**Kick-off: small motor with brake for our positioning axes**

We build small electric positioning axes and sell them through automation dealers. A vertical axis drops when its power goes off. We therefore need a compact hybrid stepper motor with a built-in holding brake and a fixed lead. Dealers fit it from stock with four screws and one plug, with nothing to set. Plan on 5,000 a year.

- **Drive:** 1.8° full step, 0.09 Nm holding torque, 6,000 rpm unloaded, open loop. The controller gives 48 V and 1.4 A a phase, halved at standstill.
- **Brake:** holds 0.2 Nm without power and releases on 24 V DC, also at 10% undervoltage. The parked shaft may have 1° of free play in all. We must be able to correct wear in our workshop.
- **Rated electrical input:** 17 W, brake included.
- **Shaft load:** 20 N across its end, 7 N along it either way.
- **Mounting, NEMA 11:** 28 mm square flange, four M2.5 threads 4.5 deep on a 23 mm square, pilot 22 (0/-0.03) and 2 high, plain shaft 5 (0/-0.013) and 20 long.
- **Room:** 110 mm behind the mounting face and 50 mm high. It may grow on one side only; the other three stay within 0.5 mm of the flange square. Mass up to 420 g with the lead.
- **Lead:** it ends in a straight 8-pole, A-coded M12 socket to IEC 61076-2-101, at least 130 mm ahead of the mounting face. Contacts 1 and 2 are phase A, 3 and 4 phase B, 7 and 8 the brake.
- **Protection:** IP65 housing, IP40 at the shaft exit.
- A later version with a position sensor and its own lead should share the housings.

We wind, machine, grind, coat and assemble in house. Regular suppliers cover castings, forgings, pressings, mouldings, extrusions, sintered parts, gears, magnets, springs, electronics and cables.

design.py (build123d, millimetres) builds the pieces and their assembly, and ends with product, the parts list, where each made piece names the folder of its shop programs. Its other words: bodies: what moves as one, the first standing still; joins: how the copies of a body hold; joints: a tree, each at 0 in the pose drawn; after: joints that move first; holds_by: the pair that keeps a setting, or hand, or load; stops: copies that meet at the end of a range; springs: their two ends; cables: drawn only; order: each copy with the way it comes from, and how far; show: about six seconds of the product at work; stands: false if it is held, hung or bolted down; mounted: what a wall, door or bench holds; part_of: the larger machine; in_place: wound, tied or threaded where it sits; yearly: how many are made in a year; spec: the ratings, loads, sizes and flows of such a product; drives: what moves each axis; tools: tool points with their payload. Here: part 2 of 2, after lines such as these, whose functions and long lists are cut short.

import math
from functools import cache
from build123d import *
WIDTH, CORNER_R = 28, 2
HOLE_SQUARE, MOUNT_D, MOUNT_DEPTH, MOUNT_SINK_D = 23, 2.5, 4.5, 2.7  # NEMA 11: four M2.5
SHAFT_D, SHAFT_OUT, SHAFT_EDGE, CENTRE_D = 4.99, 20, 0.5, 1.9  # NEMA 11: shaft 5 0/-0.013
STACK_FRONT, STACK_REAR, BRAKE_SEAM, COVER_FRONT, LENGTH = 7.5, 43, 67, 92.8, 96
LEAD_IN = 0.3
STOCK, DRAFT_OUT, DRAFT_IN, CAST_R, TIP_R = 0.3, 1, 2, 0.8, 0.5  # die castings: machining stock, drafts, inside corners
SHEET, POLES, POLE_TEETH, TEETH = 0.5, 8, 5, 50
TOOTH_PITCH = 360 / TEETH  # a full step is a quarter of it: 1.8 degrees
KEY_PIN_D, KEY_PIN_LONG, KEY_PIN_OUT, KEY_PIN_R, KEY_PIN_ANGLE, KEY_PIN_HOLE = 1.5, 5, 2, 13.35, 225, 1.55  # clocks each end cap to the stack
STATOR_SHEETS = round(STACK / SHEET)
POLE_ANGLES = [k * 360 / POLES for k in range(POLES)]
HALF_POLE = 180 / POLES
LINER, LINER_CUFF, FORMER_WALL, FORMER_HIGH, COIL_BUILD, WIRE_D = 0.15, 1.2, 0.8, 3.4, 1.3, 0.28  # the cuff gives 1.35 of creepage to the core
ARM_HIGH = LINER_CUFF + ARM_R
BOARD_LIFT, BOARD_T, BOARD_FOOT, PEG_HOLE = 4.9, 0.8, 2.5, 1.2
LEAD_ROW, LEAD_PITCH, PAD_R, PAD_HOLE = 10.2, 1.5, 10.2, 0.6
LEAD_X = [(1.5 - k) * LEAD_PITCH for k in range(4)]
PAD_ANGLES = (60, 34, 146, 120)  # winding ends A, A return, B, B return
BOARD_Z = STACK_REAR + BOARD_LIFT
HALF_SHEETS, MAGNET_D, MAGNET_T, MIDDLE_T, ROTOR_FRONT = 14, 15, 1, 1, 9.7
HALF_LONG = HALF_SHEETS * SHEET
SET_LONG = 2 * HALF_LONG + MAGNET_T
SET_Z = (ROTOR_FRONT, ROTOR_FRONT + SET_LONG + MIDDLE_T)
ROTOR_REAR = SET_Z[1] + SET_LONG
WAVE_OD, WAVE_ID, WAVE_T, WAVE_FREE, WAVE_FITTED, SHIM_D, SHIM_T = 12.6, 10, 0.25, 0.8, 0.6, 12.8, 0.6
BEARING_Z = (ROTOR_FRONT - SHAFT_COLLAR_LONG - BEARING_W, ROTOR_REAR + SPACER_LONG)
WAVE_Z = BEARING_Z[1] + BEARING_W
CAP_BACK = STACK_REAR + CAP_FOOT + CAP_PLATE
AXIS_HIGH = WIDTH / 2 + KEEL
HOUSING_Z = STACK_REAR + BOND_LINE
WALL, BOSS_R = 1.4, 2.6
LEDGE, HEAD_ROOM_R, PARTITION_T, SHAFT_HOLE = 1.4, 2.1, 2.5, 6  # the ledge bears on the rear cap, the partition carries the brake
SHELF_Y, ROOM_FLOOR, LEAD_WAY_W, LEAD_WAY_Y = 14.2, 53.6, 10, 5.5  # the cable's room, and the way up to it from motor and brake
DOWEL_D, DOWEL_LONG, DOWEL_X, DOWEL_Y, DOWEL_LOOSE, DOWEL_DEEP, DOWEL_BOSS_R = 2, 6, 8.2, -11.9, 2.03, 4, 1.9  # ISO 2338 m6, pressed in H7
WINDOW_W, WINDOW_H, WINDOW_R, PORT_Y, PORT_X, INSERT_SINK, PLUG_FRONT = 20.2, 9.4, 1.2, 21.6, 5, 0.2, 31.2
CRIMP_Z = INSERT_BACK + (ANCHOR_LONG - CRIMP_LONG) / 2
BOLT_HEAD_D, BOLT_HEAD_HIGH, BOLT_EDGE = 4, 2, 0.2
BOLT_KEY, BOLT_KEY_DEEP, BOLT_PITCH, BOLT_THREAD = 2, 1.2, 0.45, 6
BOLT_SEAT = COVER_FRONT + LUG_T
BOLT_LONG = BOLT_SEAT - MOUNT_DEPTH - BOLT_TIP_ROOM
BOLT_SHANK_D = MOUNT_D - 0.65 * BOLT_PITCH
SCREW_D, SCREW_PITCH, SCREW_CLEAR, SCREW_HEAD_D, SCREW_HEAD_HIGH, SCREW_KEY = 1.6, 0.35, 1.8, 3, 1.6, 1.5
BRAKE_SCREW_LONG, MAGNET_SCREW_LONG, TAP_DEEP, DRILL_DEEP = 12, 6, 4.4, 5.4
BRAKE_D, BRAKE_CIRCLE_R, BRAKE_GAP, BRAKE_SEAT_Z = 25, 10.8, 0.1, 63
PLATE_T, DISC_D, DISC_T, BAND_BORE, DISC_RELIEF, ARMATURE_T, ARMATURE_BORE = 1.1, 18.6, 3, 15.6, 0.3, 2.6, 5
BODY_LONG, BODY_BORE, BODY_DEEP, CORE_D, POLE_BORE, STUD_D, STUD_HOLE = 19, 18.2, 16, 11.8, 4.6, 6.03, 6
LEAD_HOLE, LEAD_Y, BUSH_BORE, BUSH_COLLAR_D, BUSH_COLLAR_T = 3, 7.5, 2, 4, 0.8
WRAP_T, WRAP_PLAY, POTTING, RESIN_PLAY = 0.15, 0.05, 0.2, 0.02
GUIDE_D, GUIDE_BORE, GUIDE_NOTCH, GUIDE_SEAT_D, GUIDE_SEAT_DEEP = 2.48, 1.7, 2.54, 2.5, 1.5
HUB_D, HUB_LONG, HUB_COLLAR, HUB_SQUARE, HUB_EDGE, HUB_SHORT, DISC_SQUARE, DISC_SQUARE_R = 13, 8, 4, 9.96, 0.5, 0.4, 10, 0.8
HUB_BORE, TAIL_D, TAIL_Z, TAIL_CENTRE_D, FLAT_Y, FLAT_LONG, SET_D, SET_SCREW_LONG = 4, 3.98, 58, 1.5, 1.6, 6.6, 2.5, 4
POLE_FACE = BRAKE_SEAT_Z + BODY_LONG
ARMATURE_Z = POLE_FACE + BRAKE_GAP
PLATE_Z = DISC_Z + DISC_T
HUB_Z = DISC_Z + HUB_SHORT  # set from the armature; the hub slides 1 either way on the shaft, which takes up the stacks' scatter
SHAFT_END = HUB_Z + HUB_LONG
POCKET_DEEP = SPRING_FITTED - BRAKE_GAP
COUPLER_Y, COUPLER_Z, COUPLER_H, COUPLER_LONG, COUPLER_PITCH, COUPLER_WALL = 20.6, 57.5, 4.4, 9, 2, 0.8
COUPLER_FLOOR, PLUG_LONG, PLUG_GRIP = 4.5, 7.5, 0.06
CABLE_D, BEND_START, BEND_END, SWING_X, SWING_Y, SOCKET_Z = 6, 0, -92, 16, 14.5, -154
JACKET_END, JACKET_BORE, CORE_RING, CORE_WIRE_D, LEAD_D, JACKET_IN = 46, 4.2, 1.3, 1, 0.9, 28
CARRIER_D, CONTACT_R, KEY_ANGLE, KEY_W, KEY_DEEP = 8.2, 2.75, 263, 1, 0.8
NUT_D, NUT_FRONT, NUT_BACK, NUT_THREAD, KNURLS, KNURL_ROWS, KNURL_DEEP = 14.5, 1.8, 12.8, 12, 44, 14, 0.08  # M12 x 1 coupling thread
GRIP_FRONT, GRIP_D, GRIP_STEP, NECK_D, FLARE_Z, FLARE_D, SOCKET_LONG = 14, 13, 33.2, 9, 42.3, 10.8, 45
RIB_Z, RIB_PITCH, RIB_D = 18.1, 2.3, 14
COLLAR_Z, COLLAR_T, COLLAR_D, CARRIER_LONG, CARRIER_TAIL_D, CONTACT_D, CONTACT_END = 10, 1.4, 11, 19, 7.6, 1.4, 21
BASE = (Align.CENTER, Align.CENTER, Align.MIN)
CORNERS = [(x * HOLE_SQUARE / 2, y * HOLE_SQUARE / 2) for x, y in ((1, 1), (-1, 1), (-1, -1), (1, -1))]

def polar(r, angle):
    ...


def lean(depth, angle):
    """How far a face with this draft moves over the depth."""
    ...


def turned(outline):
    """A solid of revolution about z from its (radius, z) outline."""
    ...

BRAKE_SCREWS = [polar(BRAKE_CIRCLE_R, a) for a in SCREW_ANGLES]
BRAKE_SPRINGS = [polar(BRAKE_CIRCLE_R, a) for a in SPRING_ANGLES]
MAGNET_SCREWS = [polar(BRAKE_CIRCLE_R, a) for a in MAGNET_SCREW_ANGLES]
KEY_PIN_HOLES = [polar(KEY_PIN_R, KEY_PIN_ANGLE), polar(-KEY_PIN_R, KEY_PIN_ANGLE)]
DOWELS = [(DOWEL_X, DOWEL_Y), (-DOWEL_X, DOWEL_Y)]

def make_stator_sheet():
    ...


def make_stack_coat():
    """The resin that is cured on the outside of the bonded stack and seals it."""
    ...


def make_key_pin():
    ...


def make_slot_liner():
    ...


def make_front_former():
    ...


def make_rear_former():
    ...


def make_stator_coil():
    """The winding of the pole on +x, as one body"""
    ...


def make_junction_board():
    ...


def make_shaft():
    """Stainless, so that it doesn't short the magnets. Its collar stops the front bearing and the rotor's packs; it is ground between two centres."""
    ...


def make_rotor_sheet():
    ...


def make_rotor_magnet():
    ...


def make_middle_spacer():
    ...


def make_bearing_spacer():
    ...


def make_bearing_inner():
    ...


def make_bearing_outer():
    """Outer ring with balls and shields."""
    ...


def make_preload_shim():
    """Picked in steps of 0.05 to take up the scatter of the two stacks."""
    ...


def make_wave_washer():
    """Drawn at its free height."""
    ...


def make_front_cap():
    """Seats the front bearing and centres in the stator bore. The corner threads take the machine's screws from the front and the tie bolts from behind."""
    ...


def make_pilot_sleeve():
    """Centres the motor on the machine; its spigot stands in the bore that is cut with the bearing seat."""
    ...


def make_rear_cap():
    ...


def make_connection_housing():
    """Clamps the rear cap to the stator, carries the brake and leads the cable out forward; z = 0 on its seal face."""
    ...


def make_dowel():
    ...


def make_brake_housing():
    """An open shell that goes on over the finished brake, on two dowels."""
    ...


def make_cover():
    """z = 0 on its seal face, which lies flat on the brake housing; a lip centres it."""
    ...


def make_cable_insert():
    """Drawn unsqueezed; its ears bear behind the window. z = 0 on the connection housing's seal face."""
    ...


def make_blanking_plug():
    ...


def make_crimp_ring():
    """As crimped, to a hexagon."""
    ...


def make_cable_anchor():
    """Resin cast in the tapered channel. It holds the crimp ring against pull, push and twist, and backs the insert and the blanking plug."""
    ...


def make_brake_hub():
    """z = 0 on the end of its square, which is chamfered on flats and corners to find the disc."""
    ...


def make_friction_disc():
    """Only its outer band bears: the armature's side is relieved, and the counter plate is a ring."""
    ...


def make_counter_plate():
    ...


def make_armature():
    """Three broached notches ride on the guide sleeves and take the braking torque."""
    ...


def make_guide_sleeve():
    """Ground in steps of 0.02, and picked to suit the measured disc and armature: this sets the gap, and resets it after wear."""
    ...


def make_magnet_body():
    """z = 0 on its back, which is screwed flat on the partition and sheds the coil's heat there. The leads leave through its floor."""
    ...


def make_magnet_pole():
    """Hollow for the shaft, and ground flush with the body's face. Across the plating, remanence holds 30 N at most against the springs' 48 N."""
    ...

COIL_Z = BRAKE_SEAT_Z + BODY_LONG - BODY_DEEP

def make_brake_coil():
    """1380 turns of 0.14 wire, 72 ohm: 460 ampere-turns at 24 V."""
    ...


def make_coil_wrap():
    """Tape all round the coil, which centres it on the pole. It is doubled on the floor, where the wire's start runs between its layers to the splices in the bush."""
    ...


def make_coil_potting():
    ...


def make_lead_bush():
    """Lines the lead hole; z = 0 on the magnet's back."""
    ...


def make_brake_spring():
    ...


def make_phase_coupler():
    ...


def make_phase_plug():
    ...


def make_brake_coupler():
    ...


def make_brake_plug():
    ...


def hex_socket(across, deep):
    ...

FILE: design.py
def make_tie_bolt():
    """A socket-head through bolt; z = 0 under the head."""
    r, head, shank = MOUNT_D / 2, BOLT_HEAD_D / 2, BOLT_SHANK_D / 2
    with BuildPart() as bolt:
        add(turned([(0, -BOLT_LONG), (r - LEAD_IN, -BOLT_LONG), (r, LEAD_IN - BOLT_LONG), (r, BOLT_THREAD - BOLT_LONG), (shank, BOLT_THREAD - BOLT_LONG),
                    (shank, 0), (head, 0), (head, BOLT_HEAD_HIGH - BOLT_EDGE), (head - BOLT_EDGE, BOLT_HEAD_HIGH), (0, BOLT_HEAD_HIGH)]))
        with Locations((0, 0, BOLT_HEAD_HIGH)):
            add(hex_socket(BOLT_KEY, BOLT_KEY_DEEP), mode=Mode.SUBTRACT)
    return bolt.part


def cap_screw(long):
    r, head = SCREW_D / 2, SCREW_HEAD_D / 2
    with BuildPart() as screw:
        add(turned([(0, -long), (r - 0.2, -long), (r, 0.2 - long), (r, 0), (head, 0), (head, SCREW_HEAD_HIGH - 0.15), (head - 0.1, SCREW_HEAD_HIGH), (0, SCREW_HEAD_HIGH)]))
        with Locations((0, 0, SCREW_HEAD_HIGH)):
            add(hex_socket(SCREW_KEY, 0.9), mode=Mode.SUBTRACT)
    return screw.part


def make_brake_screw():
    return cap_screw(BRAKE_SCREW_LONG)


def make_magnet_screw():
    return cap_screw(MAGNET_SCREW_LONG)


def make_set_screw():
    r = SET_D / 2
    with BuildPart() as screw:
        add(turned([(0, -SET_SCREW_LONG), (r - LEAD_IN, -SET_SCREW_LONG), (r, LEAD_IN - SET_SCREW_LONG), (r, 0), (0, 0)]))
        add(hex_socket(1.3, 1.2), mode=Mode.SUBTRACT)
    return screw.part


# ---------------------------------------------------------------- cable and socket

def cable_path():
    """The cable's middle line from its end in the hood to the socket: a straight, an S of two arcs and a straight."""
    start, swing = Vector(PORT_X, PORT_Y, 0), Vector(SWING_X, SWING_Y, 0)
    bend_in, bend_out = start + (0, 0, BEND_START), start + swing + (0, 0, BEND_END)
    with BuildLine() as path:
        Line(start + (0, 0, JACKET_END), bend_in)
        first = TangentArc(bend_in, (bend_in + bend_out) / 2, tangent=(0, 0, -1))
        TangentArc(first @ 1, bend_out, tangent=first % 1)
        Line(bend_out, start + swing + (0, 0, SOCKET_Z + JACKET_IN))
    return path.wire()


def make_cable_jacket():
    with BuildPart() as jacket:
        with BuildSketch(Plane((PORT_X, PORT_Y, JACKET_END))):
            Circle(CABLE_D / 2)
            Circle(JACKET_BORE / 2, mode=Mode.SUBTRACT)
        sweep(path=cable_path())
    return jacket.part


CONTACTS = [*[polar(CONTACT_R, KEY_ANGLE + (k - 0.5) * 360 / 7) for k in range(7)], (0, 0)]  # contacts 1 to 8


def make_contact_carrier():
    """z = 0 on the socket's face."""
    r, back = CARRIER_D / 2, COLLAR_Z + COLLAR_T
    with BuildPart() as carrier:
        add(turned([(0, 0), (r - LEAD_IN, 0), (r, LEAD_IN), (r, COLLAR_Z), (COLLAR_D / 2, COLLAR_Z), (COLLAR_D / 2, back), (NECK_D / 2, back),
                    (NECK_D / 2, GRIP_FRONT), (CARRIER_TAIL_D / 2, GRIP_FRONT), (CARRIER_TAIL_D / 2, CARRIER_LONG), (0, CARRIER_LONG)]))
        with Locations(Location(polar(r, KEY_ANGLE), KEY_ANGLE)):
            Box(2 * KEY_DEEP, KEY_W, COLLAR_Z - 2, align=BASE, mode=Mode.SUBTRACT)
        with Locations(*CONTACTS):
            add(turned([(0, 0), (0.55, 0), (0.45, 0.1), (0.45, 1), (CONTACT_D / 2, 1), (CONTACT_D / 2, CARRIER_LONG), (0, CARRIER_LONG)]), mode=Mode.SUBTRACT)
    return carrier.part


def make_socket_contact():
    return turned([(0.4, 1), (CONTACT_D / 2, 1), (CONTACT_D / 2, CONTACT_END), (0, CONTACT_END), (0, COLLAR_Z - 2), (0.4, COLLAR_Z - 2)])


def make_socket_seal():
    with BuildPart() as seal:
        Torus(CARRIER_D / 2 + 0.5, 0.5)
    return seal.part


def diamond_knurl(r, z0, z1):
    """Rows of points, each row set off from the last by half a pitch."""
    with BuildPart() as knurl:
        for row in range(KNURL_ROWS + 1):
            with BuildSketch(Plane.XY.offset(z0 + row * (z1 - z0) / KNURL_ROWS)):
                Polygon(*[polar(r - KNURL_DEEP * ((k + row) % 2), k * 180 / KNURLS) for k in range(2 * KNURLS)], align=None)
        loft(ruled=True)
    return knurl.part


def make_coupling_nut():
    r, lip, edge = NUT_D / 2, COLLAR_Z + COLLAR_T + 0.05, 0.4
    with BuildPart() as nut:
        add(diamond_knurl(r, NUT_FRONT - edge, NUT_BACK + edge))
        add(turned([(NUT_THREAD / 2 + 0.15, NUT_FRONT), (r - edge, NUT_FRONT), (r + edge, NUT_FRONT + 2 * edge), (r + edge, NUT_BACK - 2 * edge), (r - edge, NUT_BACK),
                    (NECK_D / 2 + 0.05, NUT_BACK), (NECK_D / 2 + 0.05, lip), (NUT_THREAD / 2, lip), (NUT_THREAD / 2, NUT_FRONT + 0.15)]), mode=Mode.INTERSECT)
    return nut.part


def make_socket_grip():
    r, neck = GRIP_D / 2, NECK_D / 2
    ribs = [p for k in range(3) for z in [RIB_Z + k * RIB_PITCH] for p in ((r - 0.35, z - RIB_PITCH / 2), (RIB_D / 2 + 0.15, z))]
    ribs.append((r - 0.35, RIB_Z + 2.5 * RIB_PITCH))
    with BuildPart() as grip:
        with BuildSketch(Plane.XZ) as section:
            Polygon((CARRIER_TAIL_D / 2, GRIP_FRONT), (r, GRIP_FRONT), (r, ribs[0][1] - 0.6), *ribs, (r, ribs[-1][1] + 0.6), (r, GRIP_STEP), (neck, GRIP_STEP),
                    (neck, FLARE_Z - 0.4), (FLARE_D / 2 + 0.1, FLARE_Z), (CABLE_D / 2 + 0.7, SOCKET_LONG), (CABLE_D / 2, SOCKET_LONG), (CABLE_D / 2, JACKET_IN),
                    (JACKET_BORE / 2, JACKET_IN), (CARRIER_TAIL_D / 2, CONTACT_END + 2), align=None)
            fillet([v for v in section.vertices() if abs(v.X - r) + abs(v.Y - GRIP_STEP) < 0.01], 1.8)
            fillet([v for v in section.vertices() if v.X > r + 0.1 or r - 0.4 < v.X < r - 0.3], 0.45)
            fillet([v for v in section.vertices() if abs(v.Y - FLARE_Z) < 0.01 or abs(v.X - r) + abs(v.Y - GRIP_FRONT) < 0.01], 0.3)
        revolve(axis=Axis.Z)
    return grip.part


# ---------------------------------------------------------------- the motor

MOTOR = Plane((0, 0, AXIS_HIGH), x_dir=(0, 1, 0), z_dir=(1, 0, 0))
SOCKET_X, SOCKET_Y = PORT_X + SWING_X, PORT_Y + SWING_Y


def at(z, x=0, y=0, turn=0):
    return Location(MOTOR) * Pos(x, y, z) * Rot(Z=turn)


def point(x, y, z):
    return [round(v, 3) for v in (z, x, y + AXIS_HIGH)]


def lead(d, finish, *stations):
    """A wire through (place, direction) stations given in the motor's frame."""
    return {"d": d, "finish": finish, "through": [["frame", point(*p), [round(v, 3) for v in (w[2], w[0], w[1])]] for p, w in stations]}


FORWARD, REARWARD, AXIS = (0, 0, -1), (0, 0, 1), [1, 0, 0]


def cable_core(contact, angle, finish, *onward):
    """One core from its socket contact through the jacket, where it lies at this angle, and on through the housing."""
    path, off = cable_path(), Vector(*polar(CORE_RING, angle))
    x, y = CONTACTS[contact - 1]
    inside = [(tuple(path @ (1 - k / 12) + off), tuple(-(path % (1 - k / 12)))) for k in range(13)]
    return lead(CORE_WIRE_D, finish, ((SOCKET_X + x, SOCKET_Y + y, SOCKET_Z + CONTACT_END), REARWARD), *inside, *onward)


def on_wall(side):
    """A coupler's place on the drafted side wall at +x or -x, in the motor's frame; its poles stand one above the other."""
    wall = WIDTH / 2 - WALL - lean(BRAKE_SEAM + STOCK - COUPLER_Z, DRAFT_IN)
    return Pos(side * wall, COUPLER_Y, COUPLER_Z) * Rot(Y=side * DRAFT_IN) * Rot(Z=side * 90) * Pos(Y=COUPLER_H / 2)


def pole_at(side, pole, poles, z):
    """Where a pole of that coupler lies, counted from the lowest."""
    return tuple((on_wall(side) * Pos(side * (pole - (poles - 1) / 2) * COUPLER_PITCH, 0, z)).position)


def phase_core(pole, angle, finish):
    return cable_core(pole + 1, angle, finish, (pole_at(1, pole, 4, 0), REARWARD))


def brake_core(pole, angle, finish):
    x, y, z = pole_at(-1, pole, 2, 0)
    return cable_core(pole + 7, angle, finish, ((x / 2 + 2, y, ROOM_FLOOR - 2 + pole), (-1, 0, 0.3)), ((x, y, z), REARWARD))


def into_plug(side, pole, poles, start_x):
    """The half turn of slack by which a lead comes back into its plug."""
    x, y, z = pole_at(side, pole, poles, COUPLER_FLOOR + PLUG_LONG)
    return ((start_x, y, z + 2), REARWARD), (((start_x + x) / 2, y, z + 2 + abs(x - start_x) / 2), (side, 0, 0)), ((x, y, z + 2), FORWARD), ((x, y, z), FORWARD)


def phase_lead(pole, finish):
    x = LEAD_X[pole]
    return lead(LEAD_D, finish, ((x, LEAD_ROW, BOARD_Z + BOARD_T), REARWARD), ((x, LEAD_ROW, CAP_BACK), REARWARD),
                ((x, SHELF_Y - 0.5, ROOM_FLOOR + 2.5), (0, 1, 0.6)), ((x, SHELF_Y + 2.6, BRAKE_SEAT_Z - 2), (0, 0.2, 1)), *into_plug(1, pole, 4, x))


def brake_lead(pole, finish):
    x, bend = (pole - 0.5) * LEAD_D, 3.5 * LEAD_D
    z = BRAKE_SEAT_Z - BUSH_COLLAR_T
    return lead(LEAD_D, finish, ((x, LEAD_Y, COIL_Z + 2 * WRAP_T), FORWARD), ((x, LEAD_Y, z), FORWARD), ((x, LEAD_Y + bend, z - bend), (0, 1, 0)),
                ((x, LEAD_Y + 2 * bend, z), REARWARD), *into_plug(-1, pole, 2, 2 * x - 3))


def round_the_stator(r, start, end, z_start, z_run, z_end, last=None):
    """Winding wire that rises off a coil's end turns, runs round the axis and comes down on the next coil or rises into a pad."""
    way = math.copysign(1, end - start)
    along = lambda a: (*polar(way, a + 90), 0)
    ramp = way * min(12, abs(end - start) / 2)
    runs = [start + ramp] if abs(end - start) < 45 else [start + ramp, (start + end) / 2, end - ramp]
    return lead(WIRE_D, "copper", ((*polar(r, start), z_start), along(start)), *[((*polar(r, a), z_run), along(a)) for a in runs],
                ((*polar(r, end), z_end), last or along(end)))


END_TURNS = ARM_HIGH + COIL_BUILD
PHASES = ((90, 180, 270, 360), (135, 45, -45, -135))  # the poles of phase A and phase B, wound in alternating sense
coil_links = [round_the_stator(r, a, b, STACK_FRONT - END_TURNS, STACK_FRONT - END_TURNS - WIRE_D, STACK_FRONT - END_TURNS)
              for r, poles in zip((PAD_R + 0.1, PAD_R + 0.6), PHASES) for a, b in zip(poles, poles[1:])]
winding_ends = [round_the_stator(PAD_R, start, pad, STACK_REAR + END_TURNS, STACK_REAR + END_TURNS + 0.3, BOARD_Z, REARWARD)
                for start, pad in zip((84, 2, 220, 138), PAD_ANGLES)]

if __name__ == "__main__":
    stator_sheet, rotor_sheet, slot_liner, stator_coil = make_stator_sheet(), make_rotor_sheet(), make_slot_liner(), make_stator_coil()
    rotor_magnet, bearing_inner, bearing_outer, key_pin = make_rotor_magnet(), make_bearing_inner(), make_bearing_outer(), make_key_pin()
    tie_bolt, housing_dowel, socket_contact = make_tie_bolt(), make_dowel(), make_socket_contact()
    guide_sleeve, brake_spring, brake_screw, magnet_screw = make_guide_sleeve(), make_brake_spring(), make_brake_screw(), make_magnet_screw()
    turned_over = Pos(Z=SHEET) * Rot(X=180)
    rotor_places = [at(z + half * (HALF_LONG + MAGNET_T) + k * SHEET) * (turned_over if half else Pos()) for z in SET_Z for half in (0, 1) for k in range(HALF_SHEETS)]
    socket = at(SOCKET_Z, SOCKET_X, SOCKET_Y)
    assembly = Compound(children=[
        at(0) * make_front_cap(),  # Front cap-1
        at(0) * make_pilot_sleeve(),  # Pilot sleeve-1
        *[at(STACK_FRONT + k * SHEET) * stator_sheet for k in range(STATOR_SHEETS)],  # Stator sheet
        at(STACK_FRONT) * make_stack_coat(),  # Stack coat-1
        *[at(z, *KEY_PIN_HOLES[0]) * key_pin for z in (STACK_FRONT - KEY_PIN_OUT, STACK_REAR + KEY_PIN_OUT - KEY_PIN_LONG)],  # Key pin
        *[at(STACK_FRONT - LINER_CUFF, turn=a + HALF_POLE) * slot_liner for a in POLE_ANGLES],  # Slot liner
        at(STACK_FRONT) * Rot(X=180) * make_front_former(),  # Front former-1
        at(STACK_REAR) * make_rear_former(),  # Rear former-1
        *[at(STACK_FRONT, turn=a) * stator_coil for a in POLE_ANGLES],  # Stator coil
        at(BOARD_Z) * make_junction_board(),  # Junction board-1
        at(0) * make_shaft(),  # Shaft-1
        *[place * rotor_sheet for place in rotor_places],  # Rotor sheet
        *[at(z + HALF_LONG) * rotor_magnet for z in SET_Z],  # Rotor magnet
        at(ROTOR_FRONT + SET_LONG) * make_middle_spacer(),  # Middle spacer-1
        at(ROTOR_REAR) * make_bearing_spacer(),  # Bearing spacer-1
        *[at(z) * bearing_inner for z in BEARING_Z],  # Bearing inner ring
        *[at(z) * bearing_outer for z in BEARING_Z],  # Bearing outer ring
        at(WAVE_Z + (WAVE_FITTED - WAVE_FREE) / 2) * make_wave_washer(),  # Wave washer-1
        at(WAVE_Z + WAVE_FITTED) * make_preload_shim(),  # Preload shim-1
        at(STACK_REAR) * make_rear_cap(),  # Rear cap-1
        at(HOUSING_Z) * make_connection_housing(),  # Connection housing-1
        at(HOUSING_Z) * make_cable_insert(),  # Cable insert-1
        at(PLUG_FRONT, -PORT_X, PORT_Y) * make_blanking_plug(),  # Blanking plug-1
        at(CRIMP_Z, PORT_X, PORT_Y) * make_crimp_ring(),  # Crimp ring-1
        at(HOUSING_Z) * make_cable_anchor(),  # Cable anchor-1
        at(0) * make_cable_jacket(),  # Cable jacket-1
        socket * make_socket_grip(),  # Socket grip-1
        socket * make_contact_carrier(),  # Contact carrier-1
        *[socket * Pos(x, y) * socket_contact for x, y in CONTACTS],  # Socket contact
        socket * Pos(Z=COLLAR_Z - 0.5) * make_socket_seal(),  # Socket seal-1
        socket * make_coupling_nut(),  # Coupling nut-1
        at(0) * on_wall(1) * make_phase_coupler(),  # Phase coupler-1
        at(0) * on_wall(1) * Pos(Z=COUPLER_FLOOR) * make_phase_plug(),  # Phase plug-1
        at(0) * on_wall(-1) * make_brake_coupler(),  # Brake coupler-1
        at(0) * on_wall(-1) * Pos(Z=COUPLER_FLOOR) * make_brake_plug(),  # Brake plug-1
        at(BRAKE_SEAT_Z) * make_magnet_body(),  # Magnet body-1
        at(BRAKE_SEAT_Z) * make_magnet_pole(),  # Magnet pole-1
        at(COIL_Z + 2 * WRAP_T) * make_brake_coil(),  # Brake coil-1
        at(COIL_Z) * make_coil_wrap(),  # Coil wrap-1
        at(COIL_Z) * make_coil_potting(),  # Coil potting-1
        at(BRAKE_SEAT_Z, y=LEAD_Y) * make_lead_bush(),  # Lead bush-1
        *[at(BRAKE_SEAT_Z - PARTITION_T, x, y) * Rot(X=180) * magnet_screw for x, y in MAGNET_SCREWS],  # Magnet screw
        *[at(POLE_FACE - POCKET_DEEP, x, y) * brake_spring for x, y in BRAKE_SPRINGS],  # Brake spring
        *[at(POLE_FACE - GUIDE_SEAT_DEEP, x, y) * guide_sleeve for x, y in BRAKE_SCREWS],  # Guide sleeve
        at(ARMATURE_Z) * make_armature(),  # Armature-1
        at(PLATE_Z) * Rot(X=180) * make_friction_disc(),  # Friction disc-1
        at(PLATE_Z + PLATE_T) * Rot(Y=180) * make_counter_plate(),  # Counter plate-1
        *[at(PLATE_Z + PLATE_T, x, y) * brake_screw for x, y in BRAKE_SCREWS],  # Brake screw
        at(HUB_Z) * make_brake_hub(),  # Brake hub-1
        at(SHAFT_END - HUB_COLLAR / 2, y=FLAT_Y + SET_SCREW_LONG) * Rot(X=-90) * make_set_screw(),  # Set screw-1
        *[at(BRAKE_SEAM - DOWEL_LONG / 2, x, y) * housing_dowel for x, y in DOWELS],  # Dowel
        at(BRAKE_SEAM) * make_brake_housing(),  # Brake housing-1
        at(COVER_FRONT) * make_cover(),  # Cover-1
        *[at(BOLT_SEAT, x, y) * tie_bolt for x, y in CORNERS],  # Tie bolt
    ])


def copies(name, count):
    return [f"{name}-{k + 1}" for k in range(count)]


def made(name, material, finish, **more):
    return {name: {"folder": name.lower().replace(" ", "_"), "material": material, "finish": finish, **more}}


def bought(name, sold_as, material, finish, grams, **more):
    return {name: {"bought": sold_as, "material": material, "finish": finish, "grams": grams, **more}}


def thread(male, d, pitch, start, end):
    return {"male": male, "d": d, "pitch": pitch, "from": list(start), "to": list(end)}


def put(names, way, travel):
    return {"put": [names] if isinstance(names, str) else names, "from": [way, 0, 0], "travel": travel}


def plug_in(name, side):
    return {"put": [name], "from": [1, side * lean(1, DRAFT_IN), 0], "travel": 34}


def stacked(group, sheets):
    return {"group": group, "steps": [{"put": sheets[:1]}, *[put(sheet, 1, 2) for sheet in sheets[1:]]]}


STATOR, ROTOR = copies("Stator sheet", STATOR_SHEETS), copies("Rotor sheet", 4 * HALF_SHEETS)
HALVES = [ROTOR[k * HALF_SHEETS:(k + 1) * HALF_SHEETS] for k in range(4)]
ROTOR_STACK = [*HALVES[0], "Rotor magnet-1", *HALVES[1], "Middle spacer-1", *HALVES[2], "Rotor magnet-2", *HALVES[3]]
LINERS, COILS, SPRINGS = copies("Slot liner", POLES), copies("Stator coil", POLES), copies("Brake spring", 3)
CORDSET = "cordset, straight M12 socket A-coded 8 poles 2 A, PUR cable 6 x AWG 26, 105 C"
CORDSET_PARTS = ["Cable jacket-1", "Socket grip-1", "Contact carrier-1", *copies("Socket contact", 8), "Socket seal-1", "Coupling nut-1"]
WIRE_TO_WIRE = "2 mm pitch, keyed, 3 A, 100 V, 125 C"
PAINT = "#c4c6c8 paint"
STEP = TOOTH_PITCH / 4

product = {
    "name": "Hybrid stepper motor 28 mm with holding brake",
    "yearly": 5000,
    "pieces": {
        **made("Front cap", "aluminium A380", "aluminium", threads=[thread(False, MOUNT_D, BOLT_PITCH, (x, y, 0), (x, y, STACK_FRONT)) for x, y in CORNERS]),
        **made("Pilot sleeve", "free-cutting steel 11SMnPb30", "blackened steel"),
        **made("Stator sheet", "electrical steel M400-50A", "steel"),
        **made("Front former", "PA6-GF30", "white plastic"),
        **made("Rear former", "PA6-GF30", "white plastic"),
        **made("Junction board", "FR4", "green plastic"),
        **made("Shaft", "stainless steel 304", "stainless steel"),
        **made("Rotor sheet", "electrical steel M400-50A", "steel"),
        **made("Middle spacer", "aluminium 5052-H32", "aluminium"),
        **made("Bearing spacer", "brass C360", "brass"),
        **made("Rear cap", "aluminium A380", "aluminium"),
        **made("Connection housing", "aluminium A380", PAINT),
        **made("Brake housing", "aluminium A380", PAINT),
        **made("Cover", "aluminium A380", PAINT),
        **made("Tie bolt", "stainless steel 304", "stainless steel", threads=[thread(True, MOUNT_D, BOLT_PITCH, (0, 0, -BOLT_LONG), (0, 0, BOLT_THREAD - BOLT_LONG))]),
        **made("Cable insert", "rubber NBR", "black rubber"),
        **made("Blanking plug", "rubber NBR", "black rubber"),
        **made("Brake hub", "free-cutting steel 11SMnPb30", "blackened steel", threads=[
            thread(False, SET_D, BOLT_PITCH, (0, HUB_D / 2, HUB_LONG - HUB_COLLAR / 2), (0, HUB_BORE / 2, HUB_LONG - HUB_COLLAR / 2))]),
        **made("Counter plate", "steel DC01", "nickel"),
        **made("Friction disc", "bakelite", "brown plastic"),
        **made("Armature", "steel DC01", "nickel"),
        **made("Guide sleeve", "stainless steel 303", "stainless steel"),
        **made("Brake spring", "spring steel", "steel"),
        **made("Magnet body", "free-cutting steel 11SMnPb30", "zinc steel", threads=[
            *[thread(False, SCREW_D, SCREW_PITCH, (x, y, BODY_LONG - GUIDE_SEAT_DEEP), (x, y, BODY_LONG - GUIDE_SEAT_DEEP - TAP_DEEP)) for x, y in BRAKE_SCREWS],
            *[thread(False, SCREW_D, SCREW_PITCH, (x, y, 0), (x, y, TAP_DEEP)) for x, y in MAGNET_SCREWS]]),
        **made("Magnet pole", "free-cutting steel 11SMnPb30", "zinc steel"),
        **bought("Stack coat", "epoxy coating resin for motor cores, grey, class B", "resin", "#a9abad paint", 1.2),
        **bought("Slot liner", "creased slot liner, aramid paper 0.15, class B", "paper", "#e8dcb8 plastic", 0.08, flexible=True),
        **bought("Stator coil", "enamelled copper wire 0.25, 20 turns, 0.6 ohm, 1.4 A", "copper", "copper", 0.75),
        **bought("Rotor magnet", "ring magnet 15 x 5.1 x 1 with two 1.4 holes, magnetised along, neodymium N38SH", "neodymium magnet", "nickel", 1.2),
        "Bearing inner ring": {"bought": "BEARING 695"},
        "Bearing outer ring": {"bought": "BEARING 695"},
        **bought("Wave washer", "wave spring washer 12.6 x 10 x 0.25, 24 N at 0.6 high", "spring steel", "bright steel", 0.09, flexible=True),
        **bought("Preload shim", "shim ring 12.8 x 10, from a set of 0.1 to 1.1", "steel", "bright steel", 0.2),
        **bought("Crimp ring", "hexagon crimp ferrule for 6 mm cable, tinned brass", "brass", "tin", 0.4),
        **bought("Cable anchor", "epoxy potting resin, class B", "resin", "black plastic", 1.4),
        **bought("Cable jacket", CORDSET, "TPU", "#d9dadb plastic", 7),
        **bought("Socket grip", CORDSET, "TPU", "black plastic", 3),
        **bought("Contact carrier", CORDSET, "PA6", "black plastic", 1.2),
        **bought("Socket contact", CORDSET, "brass", "gold", 0.22),
        **bought("Socket seal", CORDSET, "rubber NBR", "black rubber", 0.03),
        **bought("Coupling nut", CORDSET, "brass", "nickel", 5.2),
        **bought("Brake coil", "self-bonding enamelled copper wire 0.14, 1380 turns, 72 ohm, 24 V 8 W", "copper", "copper", 8.8),
        **bought("Coil wrap", "aramid paper insulating tape 0.15, class F", "paper", "#e8dcb8 plastic", 0.25, flexible=True),
        **bought("Coil potting", "epoxy potting resin, class B", "resin", "black plastic", 0.3),
        **bought("Lead bush", "silicone grommet sleeve 2 x 3", "silicone", "black rubber", 0.03),
        **bought("Phase coupler", f"wire-to-wire receptacle, 4 poles, {WIRE_TO_WIRE}", "PBT-GF30", "white plastic", 0.45),
        **bought("Phase plug", f"crimp plug, 4 poles, {WIRE_TO_WIRE}", "PBT-GF30", "white plastic", 0.3),

        **bought("Brake coupler", f"wire-to-wire receptacle, 2 poles, {WIRE_TO_WIRE}", "PBT-GF30", "white plastic", 0.3),
        **bought("Brake plug", f"crimp plug, 2 poles, {WIRE_TO_WIRE}", "PBT-GF30", "white plastic", 0.15),
        "Key pin": {"bought": "ISO2338 1.5x5"},
        "Dowel": {"bought": "ISO2338 2x6"},
        "Set screw": {"bought": "ISO4026 M2.5x4"},
        "Brake screw": {"bought": "ISO4762 M1.6x12"},
        "Magnet screw": {"bought": "ISO4762 M1.6x6"},
    },
    "bodies": {  # the friction disc also floats along its hub, by half the brake's gap
        "frame": ["Front cap-1"],
        "rotor": ["Shaft-1", *ROTOR_STACK, "Bearing spacer-1", *copies("Bearing inner ring", 2), "Brake hub-1", "Set screw-1", "Friction disc-1"],
        "armature": ["Armature-1"],
        "nut": ["Coupling nut-1"],
    },
    "joins": [  # a medium thread locker is on all screws and seals the tie bolts' threads and heads; it isn't listed
        ["Pilot sleeve-1", "Front cap-1", "glue"],  # retaining compound
        *[[a, b, "glue"] for a, b in zip(STATOR, STATOR[1:])],  # the strip's own bonding varnish, baked
        *[["Stack coat-1", sheet, "glue"] for sheet in (STATOR[0], STATOR[-1])],
        ["Key pin-1", STATOR[2], "glue"], ["Key pin-2", STATOR[-3], "glue"],
        # IP65: a bead of MS-polymer sealant in each of the four joints, which also rings the bolt holes
        ["Front cap-1", STATOR[0], "glue"], ["Connection housing-1", STATOR[-1], "glue"],
        ["Brake housing-1", "Connection housing-1", "glue"], ["Cover-1", "Brake housing-1", "glue"],
        *[[liner, coil, "glue"] for liner, coil in zip(LINERS, COILS)],  # impregnating varnish
        ["Front former-1", STATOR[0], "glue"], ["Rear former-1", STATOR[-1], "glue"],
        *[[coil, "Rear former-1", "tie"] for coil in COILS],
        ["Junction board-1", "Rear former-1", "glue"],
        *[[sheet, "Shaft-1", "press"] for sheet in ROTOR],
        *[[a, b, "glue"] for a, b in zip(ROTOR_STACK, ROTOR_STACK[1:])],
        *[[inner, "Shaft-1", "press"] for inner in copies("Bearing inner ring", 2)],
        ["Cable insert-1", "Connection housing-1", "press"], ["Blanking plug-1", "Cable insert-1", "press"],
        ["Cable jacket-1", "Cable insert-1", "press"], ["Crimp ring-1", "Cable jacket-1", "crimp"],
        ["Cable anchor-1", "Connection housing-1", "glue"], ["Crimp ring-1", "Cable anchor-1", "glue"],
        ["Phase coupler-1", "Connection housing-1", "glue"], ["Brake coupler-1", "Connection housing-1", "glue"],  # bedded in the same sealant
        ["Phase plug-1", "Phase coupler-1", "press"], ["Brake plug-1", "Brake coupler-1", "press"],  # friction locks that a hand undoes
        *[[pin, "Connection housing-1", "press"] for pin in copies("Dowel", 2)],
        ["Magnet pole-1", "Magnet body-1", "press"], ["Lead bush-1", "Magnet body-1", "press"],
        ["Coil wrap-1", "Brake coil-1", "glue"], ["Coil wrap-1", "Coil potting-1", "glue"], ["Coil potting-1", "Magnet body-1", "glue"],
    ],
    "joints": [
        {"name": "shaft", "type": "hinge", "on": "frame", "moves": "rotor", "at": point(0, 0, 0), "axis": AXIS, "after": {"brake": BRAKE_GAP}},
        {"name": "brake", "type": "slide", "on": "frame", "moves": "armature", "at": point(0, 0, ARMATURE_Z), "axis": [-1, 0, 0], "range": [0, BRAKE_GAP]},
        {"name": "nut", "type": "hinge", "on": "frame", "moves": "nut", "at": point(SOCKET_X, SOCKET_Y, SOCKET_Z + NUT_BACK), "axis": AXIS, "holds_by": "hand"},
    ],
    "stops": [{"joint": "brake", "at": 0, "between": ["Armature-1", "Friction disc-1"]}, {"joint": "brake", "at": BRAKE_GAP, "between": ["Armature-1", "Magnet body-1"]}],
    "springs": [{"copy": spring, "from": ["armature", point(x, y, ARMATURE_Z)], "to": ["frame", point(x, y, POLE_FACE - POCKET_DEEP)]}
                for spring, (x, y) in zip(SPRINGS, BRAKE_SPRINGS)],
    "drives": [
        {"joint": "shaft", "by": [STATOR[10], ROTOR[7]], "rated": 0.09, "peak": 0.09, "speed": 36000, "brake": True},
    ],
    "tools": [{"on": "Shaft-1", "at": point(0, 0, -SHAFT_OUT), "payload_kg": 2}],
    # Motor rail: 48 V DC from the cabinet's stepper controller, chopped to 1.4 A a phase, and to half of that at standstill.
    #   Phase A: socket contacts 1, 2 - white and brown cores - phase coupler and plug - two leads - junction board - four coils in series.
    #   Phase B: socket contacts 3, 4 - green and yellow cores - phase coupler and plug - two leads - junction board - four coils in series.
    # Brake rail: 24 V DC, 0.33 A, from the controller's brake output, which has the surge suppressor.
    #   Socket contacts 7 (+), 8 (0 V) - blue and red cores - brake coupler and plug - two leads - brake coil. Contacts 5 and 6 are unused.
    # The six leads are AWG 26 in ETFE, 150 C. There is no encoder or sensor. The machine's stop button cuts both rails, and the springs close the brake.
    "cables": [
        phase_core(0, 240, "white plastic"), phase_core(1, 300, "brown plastic"), phase_core(2, 0, "green plastic"), phase_core(3, 60, "yellow plastic"),
        *[phase_lead(pole, f"{colour} plastic") for pole, colour in enumerate(("white", "brown", "green", "yellow"))],
        brake_core(0, 180, "blue plastic"), brake_core(1, 120, "red plastic"), brake_lead(0, "blue plastic"), brake_lead(1, "red plastic"),
        *winding_ends, *coil_links,
    ],
    "order": [
        # The sheets are stacked on two pins and baked. The stator's bore is honed, and the rotor's bores and teeth are ground, on the stacks
        stacked("stack", STATOR),
        {"group": "stator", "steps": [
            {"put": ["@stack"]}, {"put": ["Stack coat-1"], "in_place": "poured"}, put("Key pin-1", -1, 6), put("Key pin-2", 1, 6), put(LINERS, 1, 42),
            put("Front former-1", -1, 6), put("Rear former-1", 1, 6), {"put": COILS, "in_place": "wound"}, put("Junction board-1", 1, 6)]},
        *[stacked(f"pack {k + 1}", half) for k, half in enumerate(HALVES)],
        # The two south packs go on turned over; the magnets are magnetised in the closed motor
        {"group": "rotor", "steps": [
            {"put": ["Shaft-1"]},
            *[put(piece, 1, 86) for piece in ("@pack 1", "Rotor magnet-1", "@pack 2", "Middle spacer-1", "@pack 3", "Rotor magnet-2", "@pack 4", "Bearing spacer-1")],
            put(["Bearing inner ring-1", "Bearing outer ring-1"], -1, 30), put(["Bearing inner ring-2", "Bearing outer ring-2"], 1, 52)]},
        {"group": "cap", "steps": [{"put": ["Rear cap-1"]}, put("Preload shim-1", -1, 10), put("Wave washer-1", -1, 10)]},
        # The brake is built face up as a closed unit, with its disc centred on a mandrel, and is gauged and tested before it goes in
        {"group": "coil", "steps": [{"put": ["Brake coil-1"]}, {"put": ["Coil wrap-1"], "in_place": "wound"}]},
        {"group": "brake", "steps": [
            {"put": ["Magnet body-1"]}, put("Magnet pole-1", 1, 22), put("Lead bush-1", -1, 6), put("@coil", 1, 20), {"put": ["Coil potting-1"], "in_place": "poured"},
            put(SPRINGS, 1, 14), put(copies("Guide sleeve", 3), 1, 6), put("Armature-1", 1, 8), put("Friction disc-1", 1, 6), put("Counter plate-1", 1, 4),
            put(copies("Brake screw", 3), 1, 14)]},
        # The cable is pushed right through, so that ring and couplers are crimped on outside the housing, and is drawn back before it is potted
        {"group": "hood", "steps": [
            {"put": ["Connection housing-1"]}, put(copies("Dowel", 2), 1, 6), put("Cable insert-1", 1, 42), put("Blanking plug-1", 1, 40), put(CORDSET_PARTS, -1, 21),
            put("Crimp ring-1", 1, 32), {"put": ["Cable anchor-1"], "in_place": "poured"}, plug_in("Phase coupler-1", 1), plug_in("Brake coupler-1", -1),
            put("@brake", 1, 12), put(copies("Magnet screw", 4), -1, 40), plug_in("Brake plug-1", -1)]},
        # The motor stands on its flange, held down in a fixture until the bolts are in. The hub goes in last, in plain view, with the brake opened by 24 V
        {"put": ["Front cap-1"]}, put("Pilot sleeve-1", -1, 10), put("@stator", 1, 10), put("@rotor", 1, 80), put("@cap", 1, 56),
        put("@hood", 1, 68), plug_in("Phase plug-1", 1), put("Brake hub-1", 1, 12), {"put": ["Set screw-1"], "from": [0, 0, 1], "travel": 32},
        put("Brake housing-1", 1, 30), put("Cover-1", 1, 6), put(copies("Tie bolt", 4), 1, 94),
    ],
    "show": [
        {"move": {"brake": BRAKE_GAP}, "seconds": 0.4},
        *[{"move": {"shaft": k * STEP}, "seconds": 0.2} for k in range(1, 5)],
        {"move": {"shaft": 720}, "seconds": 2.2}, {"move": {"shaft": 0}, "seconds": 2.2},
        {"move": {"brake": 0}, "seconds": 0.4},
    ],
    "stands": False, "mounted": ["Front cap-1"], "part_of": "electric positioning axis",
    "spec": {"grams": 356, "size": [LENGTH - SOCKET_Z, None, None], "volts": 48, "watts": 17, "ip": 65, "mates": [["Front cap-1", "NEMA 11"]],
             "loads": [{"on": "Shaft-1", "newtons": 20, "way": [0, 0, -1], "at": point(0, 0, -SHAFT_OUT)},
                       {"on": "Shaft-1", "newtons": 7, "way": AXIS, "at": point(0, 0, -SHAFT_OUT)}, {"joint": "shaft", "newton_metres": 0.2}]},
}
